**Background**

A maker of radio-controlled aircraft sells from a catalogue to flying clubs, video pilots and small survey firms. Many of them fly from clearings too small for a runway, yet want more range than a hovering craft gives. The maker needs a vertical take-off flying wing: a tilt-rotor tricopter that hovers on three rotors and cruises on its wing. It comes ready to fly.

**Goals**

- Carry 50 g of the owner's equipment close to the balance point.
- Take off and land on its belly on short grass, including rough landings.
- Cruise at 12 m/s.
- Run for half an hour at an average draw of 105 W.
- Come apart by hand into pieces no longer than 550 mm, and go together again in the field without tools or loose connectors to match up.
- Let the owner change the battery by hand between flights.

**Constraints**

- Volume: 3,000 a year.
- Span at most 800 mm; length at most 600 mm with the propellers turning.
- Take-off mass 550 g with battery, before the owner's equipment.
- Each rotor and its mounting must take 3.5 N of thrust at full power.
- The battery must suit the 10.8 V lithium-ion chargers that customers own.
- Customers swap electronics, so it must accept boards with M2 holes on a 20 mm square, and a camera 14 mm wide.
- A stalled or shorted drive must not cut the power to the radio control.
- It is a middle-priced product. Cost matters, but not at the expense of flight time.
- Processes and suppliers are open.

The designer's answer:

**What it must lift**

1. **Size for 680 g.** In bead foam of 150 g/L I estimate 630 g ready to fly, above the 550 g target. With 50 g of equipment the weight is 6.7 N. Three rotors at 3.5 N give 10.5 N, or 1.6 times that. Held level, the front pair reaches its limit first, at about 1.5 times.

2. **A 700 mm span.** The plan area is about 0.13 m². At 12 m/s the dynamic pressure is 88 Pa, so the lift coefficient is 6.7 / (88 × 0.13) = 0.59, reasonable for a wing that must balance itself without a tail. The section is reflexed for that.

3. **Three 21700 cells in series.** Half an hour at 105 W takes 52.5 Wh; 10.8 V × 5 Ah gives 54 Wh. A 3.5 Ah pack would last 22 minutes. At 217 g the pack sets the balance, so foam stops fix it 100 mm behind the nose. That puts the balance about 147 mm back, and the owner's equipment rides on top of the pack.

**Three rotors, two of which tilt**

4. **The front pair tilts; the rear rotor is fixed.** The front rotors stand 40 mm behind the nose and 133 mm out, the rear one 407 mm back. In hover each front rotor carries about 2.4 N and the rear one 1.9 N. A tilting rear rotor would also give yaw, but needs a third tilt servo. Steering the front pair 13° in opposite directions already gives 2.4 N × sin 13° × 0.266 m = 0.14 N m.

5. **The rear motor leans.** The front propellers turn in opposite directions, which leaves the rear one's torque. Turning its square tube 3° about a line raked at 25° leans the thrust sideways by 0.047. At 1.9 N this gives 1.9 × 0.047 × 0.26 m = 0.023 N m, against the rotor's own 0.045 × 1.9 / 3.5 = 0.024; both grow with the thrust. The tube's flats set the angle.

6. **Motors.** These are 2005 outrunners with 6 × 2.6 inch propellers. At 16,000 rpm the pitch speed is 0.066 m × 267/s = 17.6 m/s, above cruise. Rated torque is 7 A × 0.00455 N m/A = 0.032 N m; I estimate 0.031 in loaded hover.

**Tilting through a narrow neck**

7. **The servo sits behind the pivot and works through a link.** On the pivot it would need 16.8 mm, plus 8 for the neck and 3 for one bearing: 27.8 mm, against about 27 inside the housing at that height. Its own shaft would also carry part of the thrust. Instead a 9.5 mm arm drives a 9 mm crank through a 19 mm wire link, and 97° of servo gives 105° of tilt.

8. **Torque.** The thrust acts 19 mm ahead of the pivot: 3.5 N × 0.019 m = 0.067 N m. The worst place is fully forward, where the levers about servo and pivot are 5.2 and 4.2 mm. The servo then needs 0.081 N m, against 0.09 rated and 0.18 at stall. The link carries 16 N, which puts about 21 N on the nearer 683 bearing; its static rating is around 100 N.

9. **Cradle and housing.** The cradle is glass-filled nylon, with crank and motor plate in one piece. Two ABS shells hold the bearings and clamp the nacelle beam with two screws. The cradle's heel stops on the end of the housing's slot at 15° back.

**Wings that come off**

10. **Separate wings.** In one piece the craft would be 700 mm long in the case.

11. **Two carbon spars, 6 × 5 mm, 48 mm apart.** Full thrust acts 102 mm ahead of the front spar. A single spar would leave 0.36 N m of twist to the foam. Two turn it into 10.9 N up and 7.4 N down. The front spar sees 10.9 N × 68 mm / 11 mm³ = 67 MPa, low for carbon tube.

12. **A hook and floating plugs.** A sprung nylon hook holds each wing, and a finger frees it from below. The wing's plugs float 0.5 mm while the wing can move 0.2 mm on its spars, so the contacts carry no load.

13. **Taped elevons.** A moulded flexure would be thinner than the 3.1 mm that the beads fill, so 0.075 mm PET tape makes the hinge. Full dynamic pressure over the elevon gives 88 Pa × 0.0057 m² × 0.016 m = 0.008 N m, against a servo rated at 0.04.

**Power that outlives a fault**

14. **Two converters ahead of the motors' switch.** The power board is to feed the speed controller through an electronic switch, which opens at 45 A within 0.05 ms. The model still has a 40 A fuse there, which would hold for seconds at 60 A, where the pack's protection trips in milliseconds and takes the radio with it. The motors draw 30 A at their peak, so the switch stays shut; with 2 A for the converters, the pack gives 47 A when it opens. A harder short passes 60 A, but only for those 0.05 ms. Ahead of the switch, two separately fused 5 V, 3 A converters supply the servos and the electronics. A diode and 100 µF, not in the model yet either, are to carry them over the short: their input falls by 2 A × 0.05 ms / 100 µF = 1 V, from at least 8.8 V behind the diode. Four stalled servos draw 2.6 A. All drives at their peak draw about 32 A from a 45 A pack.

15. **Leads.** Wing leads lie in open channels, mostly under a stuck-on foam cover, and the motor's phases pass under the beam. The rear phases run inside the tail tube. The compass sits behind the hatch, away from the pack.

**Making 3,000 a year**

- Body halves, hatch, wings, covers and elevons: moulded bead foam, which takes knocks and forms its pockets in the tool. Main pockets have 2° of draft and open along the mould's pull.
- Housing shells, tail spine, insert, latch case, bolt and tab, and horns: injection-moulded ABS. The latch lid is die-cut.
- Cradles, beams and rear motor seat: PA6-GF30, for stiffness. Root fittings, sockets and striker: PA6, for spring and wear.
- Tray and hatch tongue: laser-cut plywood. Propeller plates: laser-cut aluminium.
- Films and hinge tape: die-cut PET. Nose panel and belly pads: die-cut foam.
- Links and rods: bent stainless wire. Latch spring: coiled stainless wire.
- Power board: FR4 with soldered parts.
- Bought: motors, propellers, servos, bearings, carbon, electronics, plugs and battery.

**Assembly and service**

1. Build the boards on the tray, lay the strap round it and glue it into the lower body. Add camera, root sockets and sleeves.
2. Glue on the upper body with its striker; fit receivers, insert and nose panel.
3. Glue in the tail tube with its seat, cover it with the spine, and screw on the rear motor.
4. Build each tilt unit round its beam.
5. Fill each wing from below, then close the cover.
6. Push the spars through and slide the wings on.
7. Strap in the pack, build the latch into the hatch and shut it, then fit the propellers.

The boards lift off studs and each propeller comes off with two screws. The wing servos' plugs lie under the cover, which must be lifted to change one.

**Check against the brief**

- Span 700 mm of 800: met. Length over the turning propellers, about 525 mm of 600 at worst, part-way through the tilt: met.
- Longest piece, 483 mm of 550 with the rear blade fore and aft: met. Refitting without tools: met, as the hooks snap in and the keyed plugs mate blind.
- Mass 550 g: missed, at an estimated 630 g. Foam of 40 g/L would bring it to about 500 g, but moves the balance about 13 mm forward, and the pack can't go aft to make up for it: the front spar's sleeve lies 2 mm behind it, and lower than its top. All bead-foam parts must change to this density, and the wing needs more reflex to suit the new balance. Trim, thrust and landings have to be tested in this foam, and a trial moulding must show that its beads, (150 / 40)^(1/3) = 1.55 times as wide, still fill 3.1 mm.
- 50 g near the balance: the place is met, as it moves the balance about 3 mm. Lifting it in long hovers is to be tested, with the front motors at 0.031 of their rated 0.032 N m.
- 3.5 N per rotor: to be tested. Tilt servo and spars hold it by the sums above, the servo with only 10% in hand fully forward; the cradle, beam, housing, rear seat and tube, and the glued foam have no such sum.
- Half an hour at 105 W: missed. The margin is 3% of nominal capacity, and landing before the pack is empty uses it up. The pack needs 21700 cells of more capacity that still give 32 A, at some cost in mass: to land with a tenth left, for instance, takes 52.5 / 0.9 = 58 Wh, or 5.4 Ah. Whether such cells can be bought must be checked first, as three of the next size, 26 mm across, don't pass the hatch's 77 mm opening. Hover alone takes an estimated 140 W.
- Cruise at 12 m/s, take-off from short grass, and landings on it, rough ones too: to be tested.
- Battery change by hand: met, with a latch, a strap and a plug to undo. 10.8 V: met by three 3.6 V cells. Boards: met, on M2 studs 20 mm apart. Camera: the seat takes 14 mm, but a swap is missed, as the camera is glued in; a holder that lets go must replace the glue.
- Control power after a fault: met for stalled servos, and for a shorted one, which pulls down only the servos' converter. For a motor short, missed as drawn, since the pack's protection trips before the 40 A fuse. The switch, diode and capacitor must go onto the power board: by the sums above the switch opens in 0.05 ms, before the pack's protection, and the converters run on. It must be tried on a shorted and on a stalled motor, and with all three motors at full power, where it must stay shut.
- Price: not costed; parts, moulds and labour must be added up for 3,000 a year before release.

Motor torque in loaded hover is the other thin margin, so long hovers need a temperature test.

The model that follows still has the dense foam, the 5 Ah pack, the 40 A fuse and the glued camera. All four hold up its release, and so does the switch's test, which comes first, because a craft that loses its radio or its motors can fall on someone.

design.py (build123d, millimetres) builds the pieces and their assembly, and ends with product, the parts list, where each made piece names the folder of its shop programs. Its other words: bodies: what moves as one, the first standing still; joins: how the copies of a body hold; joints: a tree, each at 0 in the pose drawn; stops: copies that meet at the end of a range; loops: pins that close a linkage; springs: their two ends; cables: drawn only; order: each copy with the way it comes from, and how far; show: about six seconds of the product at work; yearly: how many are made in a year; spec: the ratings, loads, sizes and flows of such a product; drives: what moves each axis; tools: tool points with their payload; balances: it walks, flies, swims or balances. Part 1 of 3:

FILE: design.py
"""A tilt-rotor flying wing of moulded bead foam, standing in hover. The nose is at y = 0, the right wing toward +x."""
from bisect import bisect
from functools import cache
from itertools import accumulate
from math import acos, atan2, cos, degrees, hypot, pi, radians, sin, sqrt, tan

from build123d import *


# ---------------------------------------------------------------- Wing
HALF_SPAN = 350
CHORD_Z = 30  # chord plane at the root, and parting of the body
WING_PLAN = [  # x, leading edge, trailing edge; the first rows are the outline of the nose
    (0, 0, -336), (12, -1.5, -333), (24, -5.5, -328), (35, -11.5, -323), (41, -19, -320), (45, -35, -318), (50, -55, -316),
    (57, -75, -314), (68, -93, -311), (82, -105, -308), (100, -110, -306), (118, -107, -305), (147, -107, -306),
    (160, -115, -307), (200, -142, -313), (240, -163, -321), (270, -179, -329), (300, -197, -338), (320, -218, -344),
    (335, -246, -349), (345, -287, -352), (349, -326, -353), (HALF_SPAN, -347, -353)]
WING_RISE = [(0, CHORD_Z), (85, CHORD_Z), (120, 31), (280, 43), (300, 46), (320, 53), (HALF_SPAN, 72)]  # x, chord height: dihedral, then the curl of the tip
WING_DEPTH = [(0, 19), (68, 19), (133, 15), (200, 11.5), (270, 9), (320, 7), (345, 4.8), (HALF_SPAN, 4)]  # x, thickness
TRAILING_EDGE = 3.1  # the least that the beads fill
CAMBER, REFLEX = 1.0, 0.85  # the mean line crosses the chord at 85%
ROOT_X = 68
ROOT_SEAM = [(ROOT_X, -40), (ROOT_X, -233), (37, -255), (33, -285), (26.5, -328)]  # joint between body and wing
SEAM_GAP = 0.4
FOAM_DRAFT, DRAFT = 2, 1  # degrees
GLUE = 0.1  # room for glue round what is set into the foam

NACELLE_X, NACELLE_FRONT = 133, -104
NACELLE = [  # y, half width, bottom, top
    (NACELLE_FRONT, 16.5, 20, 59), (-130, 17, 20, 58.5), (-155, 17, 20.5, 56), (-180, 15, 21.5, 51.5), (-200, 10.5, 23.5, 46),
    (-213, 5, 27, 41.5), (-221, 1, 31, 37)]

ELEVON_IN, ELEVON_OUT = (89, -267), (269, -294)  # ends of the hinge line
ELEVON_SLOT, HINGE_GAP = 2, 2  # the tape bends over the gap
ELEVON_THROW, SERVO_THROW = 22, 23.2  # the servo's arm is shorter than the horn
TAPE_WIDTH, TAPE_THICK, TAPE_LAND = 12, 0.075, 0.5
HORN_AT, HORN_DROP = 80, 10  # along the hinge, and below it
HORN_THICK, HORN_FOOT, HORN_SEAT = 1.5, (7, 17, 12), -0.6  # foot: from and to behind the hinge, width
ELEVON_SERVO_AT = (96, 4.1)  # its shaft: ahead of the hinge, and above it
WING_COVER = [(60, -132), (120.3, -132), (120.3, -96), (145.7, -96), (145.7, -174), (141, -199), (60, -199)]
LEAD_GROOVE_Y = -178
STIFFENER = [(80, -204), (298, -232)]  # ends of the carbon strip, which overlaps the spars by 58
STRIP_WIDE, STRIP_HIGH = 1, 4
INNER_FILM = [(73, -255), (139, -264), (139, -215), (73, -206)]  # each film shuts the lightening cells above it
OUTER_FILM = [(143, -264), (284, -285), (284, -216), (260, -194), (214, -168), (190, -160), (190, -220), (143, -214)]
FILM_THICK, FILM_LAND = 0.05, 3.3
CELL_SKIN, CELL_RIB, CELL_RIBS = 3.2, 4, (106, 192.5, 237)  # foam over the cells; ribs between them, and their x

# ---------------------------------------------------------------- Body
BODY = [  # y, half width, parting; crown: height, half width, fullness; keel: depth, half width, fullness
    (-0.3, 5, CHORD_Z, 1.5, 5, 2, 1.5, 5, 2), (-2, 15, CHORD_Z, 5, 14, 2.2, 6, 14, 2.5), (-6, 26, CHORD_Z, 9, 25, 2.4, 12, 25, 3),
    (-12, 37, CHORD_Z, 13, 35, 2.5, 17, 35, 3.5), (-20, 43, CHORD_Z, 16, 41, 2.7, 21, 41, 4), (-35, 47, CHORD_Z, 22, 44, 3, 26, 44, 6),
    (-55, 53, CHORD_Z, 28, 47, 3, 28, 46, 7), (-80, 64, CHORD_Z, 34, 48, 2.7, 28.5, 46, 8), (-105, 76, CHORD_Z, 38, 47, 2.4, 28.5, 46, 8),
    (-130, 76, CHORD_Z, 39, 46, 2.2, 28.5, 46, 8), (-165, 76, CHORD_Z, 40, 44, 2, 28.5, 44, 7), (-205, 76, CHORD_Z, 40, 41, 1.9, 28.5, 40, 5),
    (-235, 76, CHORD_Z, 39.5, 38, 1.9, 27.5, 37, 4), (-262, 66, CHORD_Z, 38.5, 36, 1.9, 23, 35, 3.5), (-290, 48, CHORD_Z, 38, 33, 1.8, 17, 32, 3),
    (-310, 35, CHORD_Z, 46, 30, 1.7, 12, 29, 2.5), (-328, 27.5, 35, 51, 27, 1.6, 11, 27, 2.5), (-355, 19.5, 57, 44, 19.5, 1.7, 13, 19.5, 2.5),
    (-385, 12.5, 87, 27, 12.5, 2, 12, 12.5, 2.5), (-406, 7.5, 106, 15, 7.5, 2.4, 8, 7.5, 2.5)]
BELLY_Z, FLOOR_Z = 3, 8
BODY_WALL = 3.5
ROOM_FRONT, ROOM_REAR = -16, -377
FIN_END = -400  # a driver passes behind it to all four screws of the rear motor
SIDE_CELLS = [(-103, -133), (-199, -228)]  # lightening pockets beside the bay
CELL_FLOOR, CELL_ROOF = 27, 35
SHOULDER_MARK = (55, -161, 0.8, 0.5)  # a short line across each shoulder: inner end, y, width, depth
AIR_OUTLET = (9, -256, -268)  # half width, from and to
PAD_X, PAD_Y, PAD_SIZE = 19, -140, (8, 110)

HATCH_Z, HATCH_DRAFT, HATCH_RIM = 41, 5, 5  # seat of the hatch
HATCH_FRONT, HATCH_REAR = -78, -236
HATCH_SIDE = [(38, -90), (39, -128), (37, -165), (33, -200), (28, -229)]
HATCH_ROOF_Z, TONGUE_Z = 62, 54
INLET_WIDTH, INLET_FRONT, INLET_REAR, INLET_Z, INLET_THROAT = 15, -106, -131, 63, 7
CATCH_PLATE = (16, 14)
PLY = 1.5
TAB_Y, TAB_LENGTH, TAB_WIDTH = -226.5, 21, 4.4
TAB_Z, TAB_HEIGHT = 70.2, 11
LATCH_TRAVEL, LATCH_WALL, LATCH_FLANGE, LATCH_LID = 5, 1.2, 2.8, 1
BOLT, BOLT_REAR = (8.4, 25, 4.8), -7  # width, length, height; its rear end, behind the tab's middle
BOLT_NOSE, BOLT_RAMP = (6, 6.8, 0.6), 30  # width, length, land at its tip; degrees of the ramp under it from upright
STEM, TENON = (3, 8), (2, 6, 4)
STRIKER_Y, STRIKER_TOP, STRIKER_WIDTH, STRIKER_FOOT = -237.3, 69, 8, 12
SPRING_D, SPRING_WIRE, SPRING_COILS, SPRING_FITTED, SPRING_FREE = 4.6, 0.5, 13, 15, 20.5  # 3.4 N shut, 6.4 N drawn

PANEL_AT, PANEL_SLOPE, PANEL_THICK = (0, -22, 46), 12, 3
PANEL_SIDE, PANEL_NOTCH = [(23, -32), (25, -21), (21, -10)], (5, 3.5)
FACET = (17, -1)  # the flat ahead of the panel: half width, and its front
INSERT_Y, INSERT_SIZE, INSERT_THICK = -261.5, (28, 29), 1.2

TAIL_AT, TAIL_RAKE = (0, -290, 62), 25  # the spine's point lies on the axis of the tail tube
SPINE = [(0, 1.6, 4.5), (9, 5.5, 7), (20, 7.5, 8), (60, 7, 7), (103, 5.6, 5.6)]  # along the tube, half width, height
TAIL_TUBE_LENGTH, TAIL_TUBE_WALL, TAIL_TOP = 101, 0.5, 112  # the tube is square, so its flats set the lean
REAR_ROTOR_Y, REAR_LEAN = -407, 3
SEAT_RISE, SEAT_POINT = 6.5, 22  # motor above the tube's axis; pointed tail
SADDLE, SADDLE_WALL = (11.2, 17, 23), 1.2  # ahead of the motor: the tube's stop, the end of the channel under it, and of the one over it

# ---------------------------------------------------------------- Wing joint
TUBE_D, TUBE_BORE, TUBE_PLAY = 6, 5, 0.2
SPARS, SPAR_Z, SPAR_LENGTH = (-142, -190), 32.5, 276  # both run through the body, both joints and both nacelle beams
SLEEVE_D, SLEEVE_BORE, SLEEVE_SEAT = 7, 6.4, 1.5  # guides a spar from socket to socket
FITTING = (7, 58, 9)  # deep, long, high
FITTING_Y, FITTING_BORES, FITTING_PLUGS = sum(SPARS) / 2, (SPARS[0] - SPARS[1]) / 2, 12.3  # each way from its middle
PLUG, PLUG_NECK, PLUG_NOSE = (9, 13.6, 5.3), (4.9, 7.1, 10.4), (3.8, 11.9, 3.6)  # body: deep, wide, high; neck: from, to, wide; the socket's nose
PLUG_FLOAT = 0.5  # each way, against 0.2 that the wing can move on its spars: the contacts carry no load
FINGER_HOLE = 20  # under the hook
HOOK_WIDTH, HOOK_THICK, HOOK_REACH, HOOK_BARB = 5.6, 1.6, 19, 0.8
HOOK_PLAY = 0.3  # between the barb and the socket's back, with the wing pushed home
HOOK_STOP_Z = 34.6  # a pad in the foam keeps a finger from bending the hook too far
SILL_Z, CHANNEL_Z = SPAR_Z - FITTING[2] / 2, SPAR_Z + FITTING[2] / 2  # under and over fittings and beams
COVER_Z = SPAR_Z - TUBE_D / 2 - 0.2
BEAM_WIDTH, BEAM_SCREWS = 6, (-67, -89)  # a driver reaches both ahead of the leading edge
BEAM_CREST = [(BEAM_SCREWS[0], CHANNEL_Z), (-86, 41), (NACELLE_FRONT, 42), (-118, 45), (-148, 45), (SPARS[1], CHANNEL_Z)]  # y, z: deepest at the front spar
BEAM_WALL, BEAM_BAYS = 0.9, 12  # flanges, web and diagonal ribs
NACELLE_WAY = (7.7, 11.5, -166, 50)  # a hollow each side of the beam's seat: from and to beside it, rear end, roof
OUTER_WAY_END = SPARS[0] + 8  # the outboard hollow stops short of the front spar, whose end stands against solid foam

# ---------------------------------------------------------------- Tilt unit; x counts from the nacelle's middle
HOUSING_FRONT, WALL = -50.3, 1
HOUSING = [(HOUSING_FRONT, 13.2, 23, 52), (-62, 14.6, 21.5, 55), (-80, 16, 20.3, 58), (NACELLE_FRONT, 16.5, 20, 59)]  # y, half width, bottom, top
HOUSING_CHIN = 16.5  # half width at the bottom, which doesn't taper
HOUSING_CORNER = 4.5
HOOD_Z, HOOD_HALF, HOOD_END = 58.3, 11, -88  # the ridge that runs out in the housing's top
NECK_SLOT, NECK_PLAY = (34, -59.5), 0.6  # its foot, and its end in the ridge, which is the cradle's stop
BAND_Y, BAND_WIDTH, BAND_THICK = -96.5, 5, 0.6
PIVOT_Y, PIVOT_Z = -59, 48.5
TILT_FORWARD, TILT_BACK, TILT_YAW = 90, 15, 13  # the cradle's heel meets the housing at TILT_BACK, with the blades 5 clear of the nacelle; the controller steers to TILT_YAW
ROTOR_Y, MOTOR_Z = -40, 64  # ahead of the pivot, so that in cruise the thrust runs along the chord plane
NECK_WIDTH, PLATE_D, PLATE_THICK = 8, 20, 2
AXLE_D, AXLE_LENGTH, BEARING_D, BEARING_WIDTH, BEARING_X = 3, 16, 7, 3, 5.2  # bearing 683
CRANK, CRANK_ANGLE, LINK_LENGTH = 9, 31, 19  # ahead of straight down in hover; it stays 28 degrees from dead centre, and the link under the bearing's seat
TILT_SERVO_AT = (6.5, PIVOT_Y - LINK_LENGTH, PIVOT_Z)
LEAD_NOTCH, CRANK_NOTCH = (10.5, 30, 34.5), (12.2, 39.8, 44.8)  # in the housing's face: half width, bottom, top
BOSS_D, HEAD_D, PILOT_D, SHELL_SCREW, SERVO_SCREW = 6.2, 4.3, 1.55, 14, 8  # for tapping screws 2 mm
WIRE, WIRE_BEND, WIRE_HOLE = 1.2, 1.5, 1.3  # links and rods

# ---------------------------------------------------------------- Bought units
BELL_D, MOTOR_HIGH, STATOR_HIGH = 24.5, 14, 5  # 2005 outrunner
MOTOR_PCD, PROP_SCREWS, M2_CLEAR = 12, 5, 2.2  # four M2 in the base; T-mount: 1.5 pilot and two M2
PROP_HUB, PROP_PLATE = (25, 12.5, 4.5), (23, 11.5, 1)
BLADE = [(8, 4.5, -4, 2.4), (14, 5.7, -4.5, 1.9), (23, 7, -6.7, 1.4), (36, 7.6, -5.5, 1.1), (52, 7.4, -3, 0.9), (68, 5, -1.2, 0.7), (76.2, 1, -0.8, 0.5)]  # radius, leading and trailing edge, thickness
PROP_PITCH = 66  # 6 x 2.6 inch
PROP_ANGLES = {"left": -5, "right": -2, "rear": -4}
TILT_SERVO, ELEVON_SERVO = (23.5, 8, 14.3), (20, 8.5, 16)  # case: length, width, height under the dome; the first is the X08 wing-servo size, 16.8 high
SERVO_DOME, SERVO_LUG, SPLINE_D = 2.5, (4.5, 1.2, 2.3), 4  # lug: length, thickness, below the case's top
ARM, ARM_TOP, ARM_THICK = 9.5, 3.6, 1.5  # set on the spline's nearest tooth, it leaves the tilt servo travel for the whole tilt
LEAD_PLUG, LEAD_SOCKET, LEAD_DEPTH = (14, 7.9, 2.7), (18, 10.2, 4), 10  # three-pole servo plug and its socket
CELL_D, PACK_LENGTH, PACK_Y = 21.6, 73, -100  # three 21700 cells in their sleeve; its place puts the balance 147 behind the nose
PACK_STOP, PACK_CHEEK, PACK_PLAY = (20, 8, 19), (25, 8, 23), 0.7  # foam stops at its ends: half width, length, top; at its sides: from its middle, length, top
LEAD_SLIT = (37.3, 1.4, 19)  # in the side stops, for the leads to the nose: x, width, floor
PROTECTION, PROTECTION_Y = (45, 16, 2.5), -26  # the board on top of the pack
STRAP_Y, STRAP_WIDTH, STRAP_THICK = PACK_Y, 15, 1.5
TRAY, TRAY_WAIST = [(27, PACK_Y + PACK_LENGTH / 2), (28, -150), (23, -200), (14, -236)], 25
TRAY_Z = FLOOR_Z + PLY
BOARD_THICK, SPACER_LOW, SPACER_HIGH = 1.6, 3, 6
POWER_Y, POWER_SIZE, POWER_CORNER, POWER_HOLES = -173.5, (44, 54), 2, (37, 47)
XT60_AT, XT60_PITCH, XT60_HOLE = (10, 14), 7.2, 4.5  # on the power board
XT60_SIZE, XT60_GRIP = (15.5, 8.1, 12.5), 8.5
ESC_WIRES_AT, ESC_WIRES_PITCH, ESC_WIRE_HOLE = (0, -23), 7.8, 2.15  # on the power board
SIGNAL_AT, SERVO_RAIL_AT, SERVO_RAIL_PITCH, SERVO_RAIL_HOLE = (-18.2, -14.5), (-4, 23.6), 2, 0.75  # on the power board
STACK_Y, STACK_HOLES = -220, 20  # 20 x 20 mm M2 stack
CAMERA_AT, CAMERA_SIZE, LENS = (0, -13, 22.8), (14, 12), (8, 7)  # 14 mm nano camera
RECEIVER_Y, RECEIVER_SIZE = -19.5, (16, 11)  # under the nose panel
GPS_AT, GPS_SIZE, GPS_CHIP = (0, -263.5, 59), 18, 11  # its board's seat under the insert, where the compass is clear of the pack and the main leads

UP, DOWN = (Align.CENTER, Align.CENTER, Align.MIN), (Align.CENTER, Align.CENTER, Align.MAX)


# ================================================================ Curves and tools
def smooth(rows, t):
    """The values at t on curves that pass through the rows and never overshoot them."""
    rows = sorted(rows)
    t = min(max(t, rows[0][0]), rows[-1][0])
    k = min(bisect([r[0] for r in rows], t), len(rows) - 1) - 1

    def rate(i):
        i = min(max(i, 0), len(rows) - 2)
        return [(v - u) / (rows[i + 1][0] - rows[i][0]) for u, v in zip(rows[i][1:], rows[i + 1][1:])]

    def slope(i):
        return [2 * p * q / (p + q) if p * q > 0 else 0 for p, q in zip(rate(i - 1), rate(i))]

    h = rows[k + 1][0] - rows[k][0]
    u = (t - rows[k][0]) / h
    return [(1 + 2 * u) * (1 - u) ** 2 * a + u * (1 - u) ** 2 * h * p + u * u * (3 - 2 * u) * b + u * u * (u - 1) * h * q
            for a, b, p, q in zip(rows[k][1:], rows[k + 1][1:], slope(k), slope(k + 1))]


def evenly(curve, start, end, count, fine=600):
    """count + 1 values from start to end, at equal distances along curve(value)."""
    values = [start + (end - start) * k / fine for k in range(fine + 1)]
    points = [curve(v) for v in values]
    run = [0, *accumulate(hypot(*(q - p for p, q in zip(a, b))) for a, b in zip(points, points[1:]))]
    spots = [(bisect(run, s := run[-1] * k / count) - 1, s) for k in range(1, count)]
    return [start, *(values[i] + (end - start) / fine * (s - run[i]) / (run[i + 1] - run[i]) for i, s in spots), end]


def ring(half):
    """A closed, fair section that follows the points of its right half from keel to crown."""
    (_, y, keel), (_, _, crown) = half[0], half[-1]
    poles = [(0, y, keel), (half[1][0] / 3, y, keel), *half[1:-1], (half[-2][0] / 3, y, crown), (0, y, crown)]
    knots = [0, 0, 0, *range(len(half)), *[len(half) - 1] * 3]
    return Wire([Edge.make_bspline([(side * x, y, z) for x, y, z in poles[::side]], knots, 3) for side in (1, -1)])


def block(x0, x1, y0, y1, z0, z1):
    return Solid.make_box(abs(x1 - x0), abs(y1 - y0), abs(z1 - z0), Plane((min(x0, x1), min(y0, y1), min(z0, z1))))


def plan(half, corner):
    """A symmetric outline with round corners, from the points of its right half."""
    with BuildSketch() as outline:
        Polygon(*half, *((-x, y) for x, y in half[::-1]), align=None)
        fillet(outline.vertices(), corner)
    return outline.sketch


def pit(x0, x1, y0, y1, floor, mouth, corner=1, draft=FOAM_DRAFT):
    """A pocket in the foam, of this size at its floor, that widens by the draft toward its mouth."""
    with BuildPart() as room:
        for z, grow in ((floor, 0), (mouth, abs(mouth - floor) * tan(radians(draft)))):
            with BuildSketch(Plane(((x0 + x1) / 2, (y0 + y1) / 2, z))):
                RectangleRounded(abs(x1 - x0) + 2 * grow, abs(y1 - y0) + 2 * grow, corner + grow)
        loft(ruled=True)
    return room.part


def peg(d, x0, x1, y, z, draft=0.8 * DRAFT):
    """A boss or core pin along X, d across at its tip x1 and wider toward its root x0."""
    length, root = abs(x1 - x0), Plane((x0, y, z), z_dir=(x1 - x0, 0, 0))
    return Solid.make_cone(d / 2 + length * tan(radians(draft)), d / 2, length, root) if draft else Solid.make_cylinder(d / 2, length, root)


def peg_z(d, x, y, z0, z1):
    """A round hole in the foam, d across at z1 and wider toward z0."""
    grow = abs(z1 - z0) * tan(radians(FOAM_DRAFT))
    return Solid.make_cone(d / 2 + grow, d / 2, abs(z1 - z0), Plane((x, y, z0), z_dir=(0, 0, z1 - z0)))


# ================================================================ Skin of wing and body
def wing_faces(x, y):
    """How far the wing's upper face lies above its chord, and its lower face below it: a reflexed section with a blunt trailing edge."""
    front, rear = smooth(WING_PLAN, x)
    depth, s = smooth(WING_DEPTH, x)[0], min(max((front - y) / (front - rear), 0), 1)
    half = 5 * (0.2969 * sqrt(s) - 0.126 * s - 0.3516 * s ** 2 + 0.2843 * s ** 3 - 0.1036 * s ** 4) * depth + s ** 3 * TRAILING_EDGE / 2 * hypot(1, chord_z(x) - chord_z(x - 1))
    mean = CAMBER * depth * s * (1 - s) * (REFLEX - s)
    return half + mean, half - mean


def chord_z(x):
    return smooth(WING_RISE, x)[0]


def underside(x, y):
    return Vector(x, y, chord_z(x) - wing_faces(x, y)[1])


@cache
def wing_skin():
    sections = []
    for x in evenly(lambda x: (x, smooth(WING_PLAN, x)[0] * (0.6 if x > ROOT_X else 0.3)), ROOT_SEAM[-1][0] - 3, HALF_SPAN, 44):
        front, rear = smooth(WING_PLAN, x)
        ys = [front + (rear - front) * (1 - cos(k * pi / 20)) for k in range(11)]
        points = [*((x, y, chord_z(x) + wing_faces(x, y)[0]) for y in ys[:0:-1]), *(underside(x, y) for y in ys)]
        sections.append(Wire([Edge.make_spline(points, parameters=list(range(len(points)))), Edge.make_line(points[-1], points[0])]))
    return Solid.make_loft(sections)


@cache
def nacelle_skin():
    sections = []
    for y in evenly(lambda y: (y, *smooth(NACELLE, y)), NACELLE_FRONT, NACELLE[-1][0], 14):
        half, low, high = smooth(NACELLE, y)
        mid, full = chord_z(NACELLE_X), 2.2 + 3.3 * half / NACELLE[0][1]  # boxy at the housing, round at the point

        def point(t):
            return half * abs(cos(t)) ** (2 / full), y, mid + (high - mid if t > 0 else low - mid) * abs(sin(t)) ** (2 / full)

        sections.append(ring([point(t) for t in evenly(point, -pi / 2, pi / 2, 22)]))
    return Pos(NACELLE_X, 0, 0) * Solid.make_loft(sections)


def nose_width(y):
    """Where the leading edge crosses y, inboard of its scoop."""
    low, high = 0, WING_PLAN[10][0]
    for _ in range(30):
        low, high = ((low + high) / 2, high) if smooth(WING_PLAN, (low + high) / 2)[0] > y else (low, (low + high) / 2)
    return low


def body_section(y):
    """The crown and the keel, each blended into the wing's own section."""
    width, mid, *shape = smooth(BODY, y)
    width = min(width, nose_width(y))

    def point(t):
        x, below = width * cos(t), t < 0
        high, half, full = shape[3:] if below else shape[:3]
        hump = high * max(1 - (x / min(half, width)) ** full, 0)
        wing = sqrt(max(wing_faces(x, y)[below] ** 2 - wing_faces(width, y)[below] ** 2 * (x / width) ** 40, 0))
        return x, y, mid + (hump ** 3 + wing ** 3) ** (1 / 3) * (-1 if below else 1)

    return ring([point(t) for t in evenly(point, -pi / 2, 0, 18, 120)[:-1] + evenly(point, 0, pi / 2, 18, 120)])


@cache
def body_skin():
    stations = evenly(lambda y: (y, 0.7 * min(smooth(BODY, y)[0], nose_width(y)), smooth(BODY, y)[1]), BODY[0][0], BODY[-1][0], 36)
    return Solid.make_loft([body_section(y) for y in stations])


def inner_arch(y, way, wall, count=18):
    """Points from the parting to the middle of the crown (way 1) or keel (-1), each moved in by an even wall."""
    def hump(y, t):
        _, mid, *shape = smooth(BODY, y)
        high, half, full = shape[:3] if way > 0 else shape[3:]
        return Vector(half * cos(t), y, mid + way * high * (1 - abs(cos(t)) ** full))

    def moved(t):
        normal = (hump(y + 4, t) - hump(y - 4, t)).cross(hump(y, t + 0.05) - hump(y, t - 0.05)).normalized() * way
        return hump(y, t) - Vector(normal.X, 0, normal.Z) * (wall / (1 - normal.Y ** 2))

    mid = smooth(BODY, y)[1]
    start = next(t for t in (k / 100 for k in range(6, 150)) if way * (moved(t).Z - mid) > 0)
    return [moved(t) for t in evenly(lambda t: tuple(moved(t)), start, pi / 2, count, 40)]


@cache
def inner_skin(wall):
    """A second, smaller loft inside crown and keel; both meet at the narrower one's width."""
    sections = []
    for y in evenly(lambda y: (y, smooth(BODY, y)[1]), ROOM_FRONT + BODY_WALL - wall, ROOM_REAR - BODY_WALL + wall, 26):
        mid, arches = smooth(BODY, y)[1], [inner_arch(y, way, wall) for way in (-1, 1)]
        width = min(arch[0].X for arch in arches)
        keel, crown = ([(min(p.X, width - abs(p.Z - mid) / 8), y, p.Z) for p in arch[1:]] for arch in arches)
        sections.append(ring([*keel[::-1], (width, y, mid), *crown]))
    return Solid.make_loft(sections)


def below_parting(lift=0):
    """All that lies under the joint of the two body halves: level as far as the trailing edge, then rising with the tail."""
    tail = [(y, mid + lift) for y, _, mid, *_ in BODY if y < -300]
    with BuildPart() as room:
        with BuildSketch(Plane.YZ):
            with BuildLine():
                Spline(*tail, (-450, 125 + lift), tangents=((-1, 0), (-1, 0.3)))
                Polyline((-450, 125 + lift), (-450, -60), (60, -60), (60, CHORD_Z + lift), tail[0])
            make_face()
        extrude(amount=150, both=True)
    return room.part


def outboard(gap):
    """All that lies outboard of the joint with the right wing, moved out by gap."""
    seam = [(x + gap, y) for x, y in ROOT_SEAM]
    with BuildPart() as room:
        with BuildSketch():
            Polygon(*seam, (seam[-1][0] + 20, -380), (400, -380), (400, seam[0][1]), align=None)
        extrude(amount=90)
    return room.part


@cache
def body_blank():
    with BuildPart() as blank:
        add(body_skin())
        add([outboard(-SEAM_GAP / 2), outboard(-SEAM_GAP / 2).mirror(Plane.YZ)], mode=Mode.SUBTRACT)
        add(block(-20, 20, FIN_END, FIN_END - 20, 70, 130), mode=Mode.SUBTRACT)
    return blank.part


@cache
def wing_blank():
    with BuildPart() as blank:
        add(wing_skin())
        add(outboard(SEAM_GAP / 2), mode=Mode.INTERSECT)
        add(nacelle_skin())
    return blank.part


# ================================================================ Places
def other_side(place):
    """The place on the left wing of a piece that is symmetric about its own XZ plane."""
    p = Plane(place)
    origin, x_dir, z_dir = (Vector(-v.X, v.Y, v.Z) for v in (p.origin, p.x_dir, p.z_dir))
    return Location(Plane(origin, x_dir, z_dir))


def pair(place):
    """Right, then left."""
    return [place, other_side(place)]


def across(point, toward=(0, -1, 0), way=1):
    """A place whose Z lies across the aircraft."""
    return Location(Plane(point, x_dir=toward, z_dir=(way, 0, 0)))


def hinge_plane():
    """X runs out along the right elevon's hinge, Y forward, on the wing's underside."""
    inner, outer = (underside(*end) + Vector(0, 0, TAPE_LAND) for end in (ELEVON_IN, ELEVON_OUT))
    middle = (inner + outer) / 2
    forward = underside(middle.X, middle.Y + TAPE_WIDTH) - underside(middle.X, middle.Y - TAPE_WIDTH)
    return Plane(inner, x_dir=outer - inner, z_dir=(outer - inner).cross(forward))


def hanging(angle):
    """The direction that lies so many degrees ahead of straight down."""
    return Vector(0, sin(radians(angle)), -cos(radians(angle)))


def crank_pin(tilt=0):
    """Seen from the tilt servo's shaft, with the rotor tilted forward by tilt."""
    return Vector(0, LINK_LENGTH, 0) + hanging(CRANK_ANGLE - tilt) * CRANK


def arm_angle(tilt=0):
    """How far the tilt servo's arm then stands ahead of straight down: it swings 97 degrees for the cradle's 105."""
    pin = crank_pin(tilt)
    return degrees(atan2(pin.Y, -pin.Z) - acos((ARM ** 2 + pin.length ** 2 - LINK_LENGTH ** 2) / (2 * ARM * pin.length)))


def film_plane(outline):
    """A flat just inside the wing's underside, through the first two corners of the outline and its middle one."""
    corners = [underside(x, y) for x, y in outline]
    a, b, c = corners[0], corners[1], corners[(len(corners) + 1) // 2]
    flat = Plane(a, x_dir=b - a, z_dir=(b - a).cross(c - a))
    return flat.offset(0.15 + max(flat.to_local_coords(corner).Z for corner in corners))


def square(x, y):
    return [(a * x / 2, b * y / 2) for a in (1, -1) for b in (1, -1)]


HINGE = Location(hinge_plane())
HINGE_LENGTH = hypot(ELEVON_OUT[0] - ELEVON_IN[0], ELEVON_OUT[1] - ELEVON_IN[1])
ARM_FACE = HORN_AT + HORN_THICK / 2  # the horn's and the servo arm's outer faces lie in one plane
ROD_FROM, ROD_TO = Vector(0, ELEVON_SERVO_AT[0], ELEVON_SERVO_AT[1] - ARM), Vector(0, 0, -HORN_DROP)
ROD_LENGTH = (ROD_TO - ROD_FROM).length
WIRE_OVER_ARM, WIRE_LEG, KEEPER_LENGTH, CLIP_JAW = 1.3, 6, 1.6, 6.5
STRIP_ENDS = [underside(x, y) + Vector(0, 0, 0.2) for x, y in STIFFENER]
STRIP = Location(Plane(STRIP_ENDS[0], x_dir=STRIP_ENDS[1] - STRIP_ENDS[0],
                       z_dir=(STRIP_ENDS[1] - STRIP_ENDS[0]).cross(Vector(0, 0, 1).cross(STRIP_ENDS[1] - STRIP_ENDS[0]))))
STRIP_LENGTH = round((STRIP_ENDS[1] - STRIP_ENDS[0]).length)

TAIL = Pos(TAIL_AT) * Rot(-TAIL_RAKE, 0, 0)  # -Y runs up the tail tube
TAIL_LENGTH = (TAIL_AT[1] - REAR_ROTOR_Y) / cos(radians(TAIL_RAKE))
TAIL_TUBE_END = TAIL_LENGTH - (SADDLE[0] + TUBE_D / 2 * sin(radians(TAIL_RAKE))) / cos(radians(TAIL_RAKE))
SADDLE_FROM = TAIL_LENGTH - SADDLE[2] / cos(radians(TAIL_RAKE))
TAIL_TUBE = TAIL * Rot(0, -REAR_LEAN, 0)
SEAT = TAIL_TUBE * Pos(0, -TAIL_LENGTH, 0) * Rot(TAIL_RAKE, 0, 0)
PANEL = Pos(PANEL_AT) * Rot(-PANEL_SLOPE, 0, 0)
BOLT_Z = HATCH_ROOF_Z - LATCH_LID - 0.2 - BOLT[2]
BOLT_FRONT, STRIKER_Z = BOLT_REAR + BOLT[1], BOLT_Z + BOLT[2] + 0.3
PACK_ENDS = (PACK_Y + PACK_LENGTH / 2, PACK_Y - PACK_LENGTH / 2)
ROOT = Pos(ROOT_X, FITTING_Y, SPAR_Z)
SLEEVE_LENGTH = 2 * (ROOT_X - FITTING[0] + SLEEVE_SEAT)
POWER = Pos(0, POWER_Y, TRAY_Z + SPACER_LOW)
STACK = [Pos(0, STACK_Y, TRAY_Z + SPACER_LOW + k * (BOARD_THICK + SPACER_HIGH)) for k in range(3)]
POWER_SCREWS = [(x, POWER_Y + y) for x, y in square(*POWER_HOLES)]
STACK_SCREWS = [(x, STACK_Y + y) for x, y in square(STACK_HOLES, STACK_HOLES)]
MOTOR_SCREWS = square(MOTOR_PCD / sqrt(2), MOTOR_PCD / sqrt(2))
SHELL_SCREWS = [(y, SPAR_Z) for y in BEAM_SCREWS]


def behind_hinge(side):
    """The elevon's room (side 1) or the elevon's own share of the wing (side -1). The V on top lets it rise."""
    lean = 15 * tan(radians(ELEVON_THROW / 5))
    with BuildPart() as room:
        with BuildSketch(Plane(HINGE * Location(Plane.YZ.offset(-20)))):
            Polygon((side * HINGE_GAP / 2, -10), (side * HINGE_GAP / 2, 0), (side * (HINGE_GAP / 2 + lean), 15), (-70, 15), (-70, -10), align=None)
        extrude(amount=HINGE_LENGTH + 40)
        add(block(ELEVON_IN[0] - side * ELEVON_SLOT / 2, ELEVON_OUT[0] + side * ELEVON_SLOT / 2, -240, -360, 0, 80), mode=Mode.INTERSECT)
    return room.part


def under_hinge(x0, x1, y0, y1, z):
    """A pocket from below whose floor lies square to the hinge; its walls stand along the mould's pull."""
    with BuildPart() as room:
        with BuildSketch(Plane(HINGE * Pos((x0 + x1) / 2, (y0 + y1) / 2, z))):
            Rectangle(abs(x1 - x0), abs(y1 - y0))
        with BuildSketch(Plane(Pos(0, 0, -20) * HINGE * Pos((x0 + x1) / 2, (y0 + y1) / 2, z))):
            Rectangle(*(abs(size) + 40 * tan(radians(FOAM_DRAFT)) for size in (x1 - x0, y1 - y0)))
        loft(ruled=True)
    return room.part


def tape_land():
    return under_hinge(-2.5, HINGE_LENGTH + 2.5, -TAPE_WIDTH / 2 - 0.5, TAPE_WIDTH / 2 + 0.5, 0)


def cover_room(gap):
    with BuildPart() as room:
        with BuildSketch(Plane.XY.offset(10)):
            Polygon(*WING_COVER, align=None)
            offset(amount=gap + (COVER_Z - 10) * tan(radians(FOAM_DRAFT)), kind=Kind.INTERSECTION)
        extrude(amount=COVER_Z - 10, taper=FOAM_DRAFT)
    return room.part


def beam_seat():
    """The beam is glued along its crest and both flanks, from the nacelle's face to its rear end."""
    half, crest = BEAM_WIDTH / 2 + GLUE, [(y, z + GLUE) for y, z in BEAM_CREST]
    with BuildPart() as seat:
        with BuildSketch(Plane.YZ.offset(NACELLE_X)):
            Polygon(*crest, (SPARS[1] - 10, crest[-1][1]), (SPARS[1] - 10, 0), (crest[0][0], 0), align=None)
        extrude(amount=BEAM_WIDTH, both=True)
        add(pit(NACELLE_X - half, NACELLE_X + half, NACELLE_FRONT + 5, SPARS[1] - 5, max(z for _, z in crest) + 1, COVER_Z - 1, 0.5, DRAFT), mode=Mode.INTERSECT)
    return seat.part


def cover_seats():
    """For the fitting's two eyes and its hook, the beam's foot, and the leads; between the first three the cover keeps the plugs in."""
    mouth, deep, long, half = COVER_Z + 1, FITTING[0] + GLUE, FITTING[1] / 2 + GLUE, BEAM_WIDTH / 2 + GLUE
    near, far = (FITTING_PLUGS + way * (PLUG_NECK[2] / 2) for way in (-1, 1))
    return [*(pit(ROOT_X - 5, ROOT_X + deep, FITTING_Y + a, FITTING_Y + b, SILL_Z, mouth, 0.5) for a, b in ((far, long), (-near, near), (-long, -far))),
            pit(NACELLE_X - half, NACELLE_X + half, NACELLE_FRONT + 5, SPARS[1] - 5, SILL_Z, mouth, 0.5),
            pit(NACELLE_X - 7, NACELLE_X + 7, LEAD_GROOVE_Y - 1.6, LEAD_GROOVE_Y + 1.6, SILL_Z - 1.5, mouth),
            pit(ROOT_X + PLUG[0] + 4, NACELLE_X - 24, SPARS[0] - 7, SPARS[1] + 7, SILL_Z - 0.6, mouth, 3),  # slack of the leads
            *(pit(NACELLE_X + way * 6.4, NACELLE_X + way * 9.2, NACELLE_FRONT - 4, NACELLE_WAY[2], SILL_Z - 3.5, mouth) for way in (1, -1))]  # lightening


def wing_channels():
    """What the cover shuts in."""
    mouth, spar, long, roof = COVER_Z - 1, TUBE_D / 2 + 0.2, FITTING[1] / 2 + GLUE, CHANNEL_Z - 0.5
    near, far, rear, high = NACELLE_WAY
    return [
        pit(ROOT_X - 5, ROOT_X + FITTING[0] + GLUE, FITTING_Y - long, FITTING_Y + long, CHANNEL_Z + GLUE, mouth, 0.5),  # root fitting
        beam_seat(),
        pit(ROOT_X + 2, ROOT_X + PLUG[0] + 5, SPARS[0] - 2, SPARS[1] + 2, roof, mouth),  # behind the root plugs
        pit(ROOT_X + 4, NACELLE_X - near - 1.5, SPARS[0] - 7, SPARS[1] + 7, roof, mouth, 3),  # leads, and the servos' plugs
        *(pit(ROOT_X, SPAR_LENGTH / 2 + 0.5, y - spar, y + spar, SPAR_Z + spar, mouth) for y in SPARS),
        *(pit(NACELLE_X + way * near, NACELLE_X + way * far, NACELLE_FRONT + 5, end, high, mouth, 1.5) for way, end in ((1, OUTER_WAY_END), (-1, rear)))]  # the leads run in the inboard one


def film_outline(outline, grow):
    with BuildSketch() as film:
        Polygon(*outline, align=None)
        offset(amount=grow, kind=Kind.INTERSECTION)
        fillet(film.vertices(), 2)
    return film.sketch


def film_room(outline, grow):
    """All that lies under a film's flat."""
    with BuildPart() as room:
        with BuildSketch(Plane.XY.offset(15)):
            add(film_outline(outline, grow))
        extrude(amount=35, taper=DRAFT)
        split(bisect_by=film_plane(outline), keep=Keep.BOTTOM)
    return room.part


def wing_cells():
    """Pockets from below that leave an even skin on top, with ribs between them and along the carbon strip."""
    (x0, y0), (x1, y1) = STIFFENER
    with BuildPart() as cells:
        with BuildSketch(Plane.XY.offset(15)) as outlines:
            for outline in (INNER_FILM, OUTER_FILM):
                Polygon(*outline, align=None)
            offset(amount=0.5 - FILM_LAND, kind=Kind.INTERSECTION)
            with Locations(*((x, y1) for x in CELL_RIBS)):
                Rectangle(CELL_RIB - 1, 200, mode=Mode.SUBTRACT)
            Polygon((x0, y0 - CELL_RIB), (x1, y1 - CELL_RIB), (x1, y1 + CELL_RIB), (x0, y0 + CELL_RIB), align=None, mode=Mode.SUBTRACT)
            fillet(outlines.vertices(), 2.5)
        extrude(amount=35, taper=FOAM_DRAFT)
        add(Pos(0, 0, -CELL_SKIN) * wing_skin(), mode=Mode.INTERSECT)
    return cells.part


def elevon_servo_pocket():
    """The case is glued on one side, its base and both ends, and its lugs stand in slots."""
    (length, width, height), (lug, lug_thick, lug_down), (ahead, above) = ELEVON_SERVO, SERVO_LUG, ELEVON_SERVO_AT
    top, front, roof, lean = ARM_FACE - ARM_TOP - SERVO_DOME, ahead + width / 2, above + width / 2, 0.6  # the servo leans with the dihedral; the walls are upright
    return [under_hinge(top - height - GLUE, top + 0.2 + lean, front + 0.2, front - length - 0.2, roof),
            under_hinge(top - lug_down - lug_thick - 0.2, top - lug_down + 0.2 + lean, front + lug + 0.3, front - length - lug - 0.3, roof - 0.1),
            under_hinge(top - 1, ARM_FACE + 2.5, front + 2, ahead - 10, roof - 0.05)]  # arm and clip swing here


@cache
def make_right_wing():
    with BuildPart() as wing:
        add(wing_blank())
        add(behind_hinge(1), mode=Mode.SUBTRACT)
        add(tape_land(), mode=Mode.SUBTRACT)
        # The underside
        for pocket in (
                cover_room(0), *wing_channels(), *elevon_servo_pocket(),
                pit(NACELLE_X - 12, 165, LEAD_GROOVE_Y - 1.5, LEAD_GROOVE_Y + 1.5, 33.5, 15),  # the elevon servo's lead
                STRIP * pit(-1, STRIP_LENGTH + 1, -STRIP_WIDE / 2 - GLUE, STRIP_WIDE / 2 + GLUE, STRIP_HIGH, -4, 0.3, DRAFT),  # carbon strip
                film_room(INNER_FILM, 0.8), film_room(OUTER_FILM, 0.8), wing_cells()):
            add(pocket, mode=Mode.SUBTRACT)
    return wing.part


@cache
def make_right_cover():
    with BuildPart() as cover:
        add(wing_blank())
        add(cover_room(-GLUE), mode=Mode.INTERSECT)
        for seat in cover_seats():
            add(seat, mode=Mode.SUBTRACT)
    return cover.part


def film(outline):
    """In the flat of its land; turned over, it serves the left wing."""
    flat = film_plane(outline)
    with BuildPart() as sheet:
        with BuildSketch():
            add(film_outline([tuple(flat.to_local_coords(flat.intersect(Axis((x, y, 0), (0, 0, 1)))))[:2] for x, y in outline], -GLUE))
        extrude(amount=FILM_THICK)
    return sheet.part


def make_inner_film():
    return film(INNER_FILM)


def make_outer_film():
    return film(OUTER_FILM)


@cache
def make_right_elevon():
    with BuildPart() as elevon:
        add(wing_skin())
        add(behind_hinge(-1), mode=Mode.INTERSECT)
        add(tape_land(), mode=Mode.SUBTRACT)
        add(under_hinge(HORN_AT - HORN_FOOT[2] / 2 - 0.3, HORN_AT + HORN_FOOT[2] / 2 + 0.3, 2 - HORN_FOOT[0], -HORN_FOOT[1] - 0.3, HORN_SEAT), mode=Mode.SUBTRACT)
    return elevon.part


def mirrored(right):
    with BuildPart() as left:
        add(right)
        mirror(about=Plane.YZ, mode=Mode.REPLACE)
    return left.part


def make_left_wing():
    return mirrored(make_right_wing())


def make_left_cover():
    return mirrored(make_right_cover())


def make_left_elevon():
    return mirrored(make_right_elevon())


def make_hinge_tape():
    with BuildPart() as tape:
        with BuildSketch():
            RectangleRounded(round(HINGE_LENGTH) - 6, TAPE_WIDTH, 1)
        extrude(amount=TAPE_THICK)
    return tape.part


# ================================================================ Body
def under_roof(lift=0):
    """The bay from the side: flat below for the tray, and with flats in its roof for what is glued or sunk there."""
    tube = [(y, TAIL_AT[2] - 7.5 + (TAIL_AT[1] - y) * tan(radians(TAIL_RAKE))) for y in (TAIL_AT[1] - 2, ROOM_REAR - 5)]
    foot_end, foot_z, rx_roof = STRIKER_Y - STRIKER_FOOT - 0.5, STRIKER_Z + LATCH_WALL, GPS_AT[2] - 3
    roof = [(ROOM_FRONT - 4, CHORD_Z), (ROOM_FRONT - 5, 38.5), (-57, 45), (-62, TONGUE_Z), (-90, TONGUE_Z), (-97, INLET_Z - 3.5), (INLET_REAR - 3, INLET_Z - 3.5), (-142, 68),
            (-183, 68), (-191, HATCH_ROOF_Z), (HATCH_REAR + 1, HATCH_ROOF_Z), (HATCH_REAR, foot_z), (foot_end, foot_z), (foot_end - 0.5, rx_roof), *tube]
    with BuildPart() as room:
        with BuildSketch(Plane.YZ), Locations((0, lift)):
            Polygon(*roof, (tube[1][0], FLOOR_Z), (ROOM_FRONT - 6, FLOOR_Z), align=None)
        extrude(amount=60, both=True)
    return room.part


@cache
def body_room():
    return under_roof() & inner_skin(BODY_WALL)


def hatch_room(gap):
    """The hatch's outline, rising from its seat with the draft."""
    with BuildPart() as room:
        for z in (HATCH_Z, 75):
            grow = gap + (z - 50) * tan(radians(HATCH_DRAFT))
            right = [(x + grow, y + grow * (y - HATCH_SIDE[2][1]) / 70) for x, y in HATCH_SIDE]
            left = [(-x, y) for x, y in right]
            with BuildSketch(Plane.XY.offset(z)):
                with BuildLine():
                    Spline(*right)
                    ThreePointArc(right[-1], (0, HATCH_REAR - grow), left[-1])
                    Spline(*left[::-1])
                    ThreePointArc(left[0], (0, HATCH_FRONT + grow), right[0])
                make_face()
        loft(ruled=True)
    return room.part


def panel_outline(grow=0):
    right = [(x + grow, y + grow * way) for (x, y), way in zip(PANEL_SIDE, (-1, 0, 1))]
    left = [(-x, y) for x, y in right]
    with BuildSketch() as outline:
        with BuildLine():
            Spline(*right)
            Line(right[-1], left[-1])
            Spline(*left[::-1])
            Line(left[0], right[0])
        make_face()
    return outline.sketch


def shoulder_marks():
    inner, y, width, depth = SHOULDER_MARK
    with BuildPart() as marks:
        add([pit(way * inner, way * (ROOT_X + 2), y - width / 2, y + width / 2, CHANNEL_Z, 50, 0.3) for way in (1, -1)])
        add(Pos(0, 0, -depth) * body_skin(), mode=Mode.SUBTRACT)
    return marks.part


def pack_stops():
    """Blocks that stand on the bay's floor at both ends and sides of the pack; a slit in each side block grips a lead."""
    (half, length, top), (apart, long, high), (slit_x, slit, slit_z) = PACK_STOP, PACK_CHEEK, LEAD_SLIT
    ends = [pit(-half, half, y + way * PACK_PLAY, y + way * (PACK_PLAY + length), top, FLOOR_Z - 1, 2) for y, way in zip(PACK_ENDS, (1, -1))]
    return [*ends, *(pit(side * (1.5 * CELL_D + PACK_PLAY), side * 50, y - long / 2, y + long / 2, high, FLOOR_Z - 1, 2)
                     - pit(side * slit_x - slit / 2, side * slit_x + slit / 2, y - long, y + long, slit_z, high + 1, 0.5)
                     for side in (1, -1) for y in (PACK_Y + apart, PACK_Y - apart))]


def insert_room(gap, drop):
    """The insert's outline, above the skin sunk by drop."""
    with BuildPart() as room:
        with BuildSketch(Plane((0, INSERT_Y, 55))):
            RectangleRounded(INSERT_SIZE[0] + 2 * gap, INSERT_SIZE[1] + 2 * gap, 1 + gap)
        extrude(amount=20)
        add(Pos(0, 0, -drop) * body_skin(), mode=Mode.SUBTRACT)
    return room.part


def root_pockets(floor, cell_floor, mouth):
    """Seats for the root sockets, ways for spars and leads, and lightening cells."""
    inner, deep, long = 25, FITTING[0], FITTING[1]
    way = 1 if floor > mouth else -1
    right = [pit(ROOT_X - deep - GLUE, ROOT_X + 5, FITTING_Y - long / 2 - GLUE, FITTING_Y + long / 2 + GLUE, floor + (way > 0) * GLUE, mouth, 0.5),
             pit(inner, ROOT_X - 2, SPARS[1] - SLEEVE_D / 2 - GLUE, SPARS[0] + SLEEVE_D / 2 + GLUE, floor - way * 0.4 * (way > 0) - 0.5 * (way < 0), mouth, 2),
             *(pit(inner, ROOT_X - deep + 1, *ends, cell_floor, mouth, 4) for ends in SIDE_CELLS)]
    return [*right, *(pocket.mirror(Plane.YZ) for pocket in right)]


def crest_room():
    """The flat along the fin's crest that the spine sits on, and the groove whose floor leans the square tube."""
    flat = [(half + 0.3, -s) for s, half, _ in SPINE[:3]]
    flat = [(flat[0][0], 0.5), (flat[1][0] + 0.5, flat[1][1] + 0.5), (flat[2][0] + 0.2, flat[2][1] + 1), (flat[2][0] + 0.2, -40), (16, -70), (16, -150)]
    with BuildPart() as room:
        with BuildSketch(Plane(TAIL)):
            Polygon(*flat, *((-x, y) for x, y in flat[::-1]), align=None)
        extrude(amount=30)
        flare = tan(radians(REAR_LEAN + DRAFT))
        for half, start in ((TUBE_D / 2 + GLUE, 4), (TUBE_D / 2 + SADDLE_WALL + 0.4, SADDLE_FROM - 0.5)):
            with BuildSketch(Plane(TAIL_TUBE * Pos(0, -start, 0) * Rot(90, 0, 0))):
                Polygon((-half, -half), (half, -half), (half + (half + 1) * flare, 1), (-half - (half + 1) * flare, 1), align=None)
            extrude(amount=150 - start)
        add(block(-15, 15, -385, -430, TAIL_TOP, 150))
    return room.part


@cache
def make_upper_body():
    mouth = CHORD_Z - 1
    with BuildPart() as body:
        add(body_blank())
        add(below_parting(), mode=Mode.SUBTRACT)
        add(hatch_room(SEAM_GAP / 2), mode=Mode.SUBTRACT)
        add(insert_room(0.2, INSERT_THICK + GLUE), mode=Mode.SUBTRACT)
        add(crest_room(), mode=Mode.SUBTRACT)
        with BuildSketch(Plane(PANEL * Pos(0, 0.3, -PANEL_THICK))):  # recess of the nose panel
            add(panel_outline(0.6))
        extrude(amount=15, dir=(0, 0, 1), mode=Mode.SUBTRACT)
        with BuildSketch(Plane(PANEL)):  # the flat ahead of it
            with BuildLine():
                Polyline((FACET[0], PANEL_SIDE[-1][1]), (FACET[0], -15), (-FACET[0], -15), (-FACET[0], PANEL_SIDE[-1][1]))
                ThreePointArc((-FACET[0], PANEL_SIDE[-1][1]), (0, FACET[1]), (FACET[0], PANEL_SIDE[-1][1]))
            make_face()
        extrude(amount=15, dir=(0, 0, 1), mode=Mode.SUBTRACT)
        add(shoulder_marks(), mode=Mode.SUBTRACT)
        # The inside
        (_, y, z), seat, hole = GPS_AT, GPS_SIZE / 2 + 0.5, GPS_CHIP / 2 + 0.5
        for pocket in (
                body_room(),
                pit(-RECEIVER_SIZE[0] / 2 - 2, RECEIVER_SIZE[0] / 2 + 2, -32.3, -52.3, 36, 55),  # radio receiver
                pit(-seat, seat, y + seat, y - seat, z, 75),  # satellite receiver
                pit(-hole, hole, y + hole, y - hole, z - 5, z + 1),  # its chip and lead
                pit(-2.4, 2.4, TAIL_AT[1] - 4.5, TAIL_AT[1] - 12, 50, 72, 2),  # the rear motor's leads
                striker_seat(),
                *root_pockets(CHANNEL_Z, CELL_ROOF, mouth)):
            add(pocket, mode=Mode.SUBTRACT)
        for way in (1, -1):  # stops over the wings' hooks
            add(pit(way * (ROOT_X - HOOK_REACH - 3), way * (ROOT_X - HOOK_REACH + 6), FITTING_Y - 4, FITTING_Y + 4, HOOK_STOP_Z, CHANNEL_Z + 0.5))
    return body.part

@cache
def make_lower_body():
    mouth, (_, camera_y, camera_z), side = CHORD_Z + 1, CAMERA_AT, CAMERA_SIZE[0] / 2
    with BuildPart() as body:
        add(body_blank())
        add(below_parting(), mode=Mode.INTERSECT)
        add(block(-60, 60, 0, -300, -10, BELLY_Z), mode=Mode.SUBTRACT)
        for pocket in (
                body_room() - pack_stops(),
                pit(-side - GLUE, side + GLUE, camera_y + GLUE, -32, camera_z - side, mouth, 0.3),  # camera
                pit(-LENS[0] / 2 - 1, LENS[0] / 2 + 1, 5, camera_y - 3, camera_z - LENS[0] / 2 - 1, mouth),  # its view
                pit(-TRAY_WAIST - 5, TRAY_WAIST + 5, STRAP_Y - STRAP_WIDTH / 2 - 1, STRAP_Y + STRAP_WIDTH / 2 + 1, FLOOR_Z - STRAP_THICK - 0.3, FLOOR_Z + 2),  # strap
                pit(-AIR_OUTLET[0], *AIR_OUTLET, 0, mouth, 3),
                *(peg_z(5, x, y, FLOOR_Z + 0.5, FLOOR_Z - 2.1) for x, y in POWER_SCREWS + STACK_SCREWS),  # screw heads
                *(peg_z(FINGER_HOLE - 1, way * (ROOT_X - HOOK_REACH + 4), FITTING_Y, mouth, 12) for way in (1, -1)),  # a finger frees the wing's hook
                *root_pockets(SILL_Z, CELL_FLOOR, mouth)):
            add(pocket, mode=Mode.SUBTRACT)
    return body.part


@cache
def make_hatch():
    half = INLET_WIDTH / 2
    rim = [(x - HATCH_RIM, y) for x, y in (HATCH_SIDE[0], *HATCH_SIDE[2:])]
    rim = [(rim[0][0], HATCH_FRONT + 5), *rim[1:], (rim[-1][0] - 3, HATCH_REAR - 8)]
    with BuildPart() as hollow:
        with BuildSketch(Plane.XY.offset(HATCH_Z - 1)):
            add(plan(rim[::-1], 3))
        extrude(amount=35, taper=FOAM_DRAFT)
        add(body_room(), mode=Mode.INTERSECT)
    with BuildPart() as hatch:
        add(body_skin())
        add(hatch_room(-SEAM_GAP / 2), mode=Mode.INTERSECT)
        add(pit(-half, half, INLET_FRONT, INLET_REAR, INLET_Z, 75, 2.5), mode=Mode.SUBTRACT)
        # The inside
        for pocket in (
                hollow.part,
                pit(1 - half, half - 1, INLET_REAR + 1, INLET_REAR + 1 + INLET_THROAT, INLET_Z + 1, 55, 1.5),
                pit(-STEM[0] / 2 - 0.3, STEM[0] / 2 + 0.3, TAB_Y - STEM[1] / 2 - 0.5, TAB_Y + STEM[1] / 2 + LATCH_TRAVEL + 0.5, 72, 58, 0.5)):
            add(pocket, mode=Mode.SUBTRACT)
    return hatch.part


def make_nose_panel():
    with BuildPart() as panel:
        with BuildSketch():
            add(panel_outline())
            with Locations((0, PANEL_SIDE[0][1])):
                RectangleRounded(PANEL_NOTCH[0], 2 * PANEL_NOTCH[1], 1, mode=Mode.SUBTRACT)
        extrude(amount=PANEL_THICK)
    return panel.part


def make_belly_pad():
    with BuildPart() as pad:
        with BuildSketch():
            SlotOverall(PAD_SIZE[1], PAD_SIZE[0])
        extrude(amount=BELLY_Z)
    return pad.part


@cache
def make_insert():
    """The glossy window over the satellite receiver."""
    with BuildPart() as insert:
        add(insert_room(0, INSERT_THICK))
        add(body_skin(), mode=Mode.INTERSECT)
    return insert.part


def make_tray():
    with BuildPart() as tray:
        with BuildSketch():
            add(plan(TRAY, 4))
            with Locations(*((way * (TRAY_WAIST + 5), STRAP_Y) for way in (1, -1))):
                RectangleRounded(10, STRAP_WIDTH + 2, 1, mode=Mode.SUBTRACT)
            with Locations((0, PACK_ENDS[1] - PACK_PLAY - PACK_STOP[1] / 2)):  # the pack's rear stop locates the tray
                RectangleRounded(2 * PACK_STOP[0] + 1.2, PACK_STOP[1] + 1.2, 2, mode=Mode.SUBTRACT)
            with Locations((0, PACK_Y)), GridLocations(22, 41, 2, 2):  # lightening holes
                RectangleRounded(18, 23, 4, mode=Mode.SUBTRACT)
            with Locations((0, POWER_Y)):
                RectangleRounded(34, 40, 6, mode=Mode.SUBTRACT)
            with Locations((0, STACK_Y + 1)):
                RectangleRounded(13, 26, 4, mode=Mode.SUBTRACT)
            with Locations(*POWER_SCREWS, *STACK_SCREWS):
                Circle(M2_CLEAR / 2, mode=Mode.SUBTRACT)
        extrude(amount=PLY)
    return tray.part


def make_catch_plate():
    """The hatch's tongue."""
    with BuildPart() as plate:
        with BuildSketch():
            RectangleRounded(*CATCH_PLATE, 1.5)
        extrude(amount=PLY)
    return plate.part


def make_power_board():
    with BuildPart() as board:
        with BuildSketch():
            RectangleRounded(*POWER_SIZE, POWER_CORNER)
            with Locations(*square(*POWER_HOLES)):
                Circle(M2_CLEAR / 2, mode=Mode.SUBTRACT)
            with Locations(XT60_AT), GridLocations(XT60_PITCH, 1, 2, 1):
                Circle(XT60_HOLE / 2, mode=Mode.SUBTRACT)
            with Locations(SERVO_RAIL_AT), GridLocations(SERVO_RAIL_PITCH, 1, 4, 1):
                Circle(SERVO_RAIL_HOLE / 2, mode=Mode.SUBTRACT)
            with Locations(ESC_WIRES_AT), GridLocations(ESC_WIRES_PITCH, 1, 2, 1):
                Circle(ESC_WIRE_HOLE / 2, mode=Mode.SUBTRACT)
        extrude(amount=BOARD_THICK)
    return board.part


# ================================================================ Hatch latch; its origin lies under the tab's middle, on the bolt's underside
def latch_flange():
    """The outline that case and lid share."""
    front = BOLT_FRONT + SPRING_FITTED
    with BuildSketch() as flange, Locations((0, (front + BOLT_REAR) / 2)):
        RectangleRounded(BOLT[0] + 2 * (LATCH_WALL + LATCH_FLANGE), front - BOLT_REAR, 0.6)
    return flange.sketch


def make_latch_case():
    half, rear, front, top = BOLT[0] / 2 + 0.2, BOLT_REAR, BOLT_FRONT + SPRING_FITTED, BOLT[2] + 0.2
    with BuildPart() as case:
        with BuildSketch(Plane((0, (front + rear) / 2, top))):
            RectangleRounded(2 * (half + LATCH_WALL), front - rear + 2 * LATCH_WALL, 0.6)
        extrude(amount=-(top + 0.1 + LATCH_WALL), taper=DRAFT)
        with BuildSketch(Plane.XY.offset(top)):  # flanges for the glue
            add(latch_flange())
        extrude(amount=-LATCH_WALL, taper=DRAFT)
        with BuildSketch(Plane.XY.offset(-0.1)):  # the bolt's room ends at its two stops; the spring's is narrower
            with Locations((0, rear)):
                Rectangle(2 * half - 0.15, BOLT[1] + LATCH_TRAVEL, align=(Align.CENTER, Align.MIN))
                Rectangle(SPRING_D + 0.5, front - rear, align=(Align.CENTER, Align.MIN))
                Rectangle(BOLT_NOSE[0] + 0.4, 6)
        extrude(amount=top + 1, taper=-DRAFT / 2, mode=Mode.SUBTRACT)
    return case.part


def make_latch_lid():
    """The bolt's roof, between the case and the hatch's foam."""
    with BuildPart() as lid:
        with BuildSketch():
            add(latch_flange())
            with Locations((0, BOLT_REAR)):
                RectangleRounded(STEM[0] + 0.6, STEM[1] + 2 * (LATCH_TRAVEL + 0.5 - BOLT_REAR), 0.6, mode=Mode.SUBTRACT)
        extrude(amount=LATCH_LID)
    return lid.part


def bolt_ramp():
    """Tip and foot of the ramp under the bolt's nose: y, z."""
    tip, high = BOLT_REAR - BOLT_NOSE[1], BOLT[2] - BOLT_NOSE[2]
    return (tip, high), (tip + high * tan(radians(BOLT_RAMP)), 0)


def make_latch_bolt():
    width, length, height = BOLT
    tip, foot = bolt_ramp()
    with BuildPart() as bolt:
        with BuildSketch(), Locations((0, BOLT_REAR)):
            Rectangle(width, length, align=(Align.CENTER, Align.MIN))
            Rectangle(BOLT_NOSE[0], BOLT_NOSE[1], align=(Align.CENTER, Align.MAX))
        extrude(amount=height, taper=DRAFT / 2)
        with BuildSketch(Plane.YZ):  # pushed shut, the ramp rides down the striker
            Polygon(tip, foot, (foot[0], -1), (tip[0] - 1, -1), (tip[0] - 1, tip[1]), align=None)
        extrude(amount=width, both=True, mode=Mode.SUBTRACT)
        with BuildSketch(Plane.XY.offset(height)):
            Rectangle(*STEM)
        extrude(amount=TAB_Z - BOLT_Z - height, taper=0.8 * DRAFT)
        with BuildSketch(Plane.XY.offset(TAB_Z - BOLT_Z)):
            Rectangle(*TENON[:2])
        extrude(amount=TENON[2] - 0.2, taper=DRAFT)
        with BuildSketch(), Locations((0, BOLT_REAR + length / 2)):  # cored from below
            RectangleRounded(width - 2.6, length - 3, 0.6)
            with Locations((0, -length / 2)):
                RectangleRounded(BOLT_NOSE[0] - 2.6, BOLT_NOSE[1], 0.6)
        extrude(amount=height - 1.4, taper=DRAFT, mode=Mode.SUBTRACT)
    return bolt.part


def striker_face(z):
    """It leans back with the wall of the hatch's opening."""
    return STRIKER_Y - (z - STRIKER_Z) * tan(radians(HATCH_DRAFT))
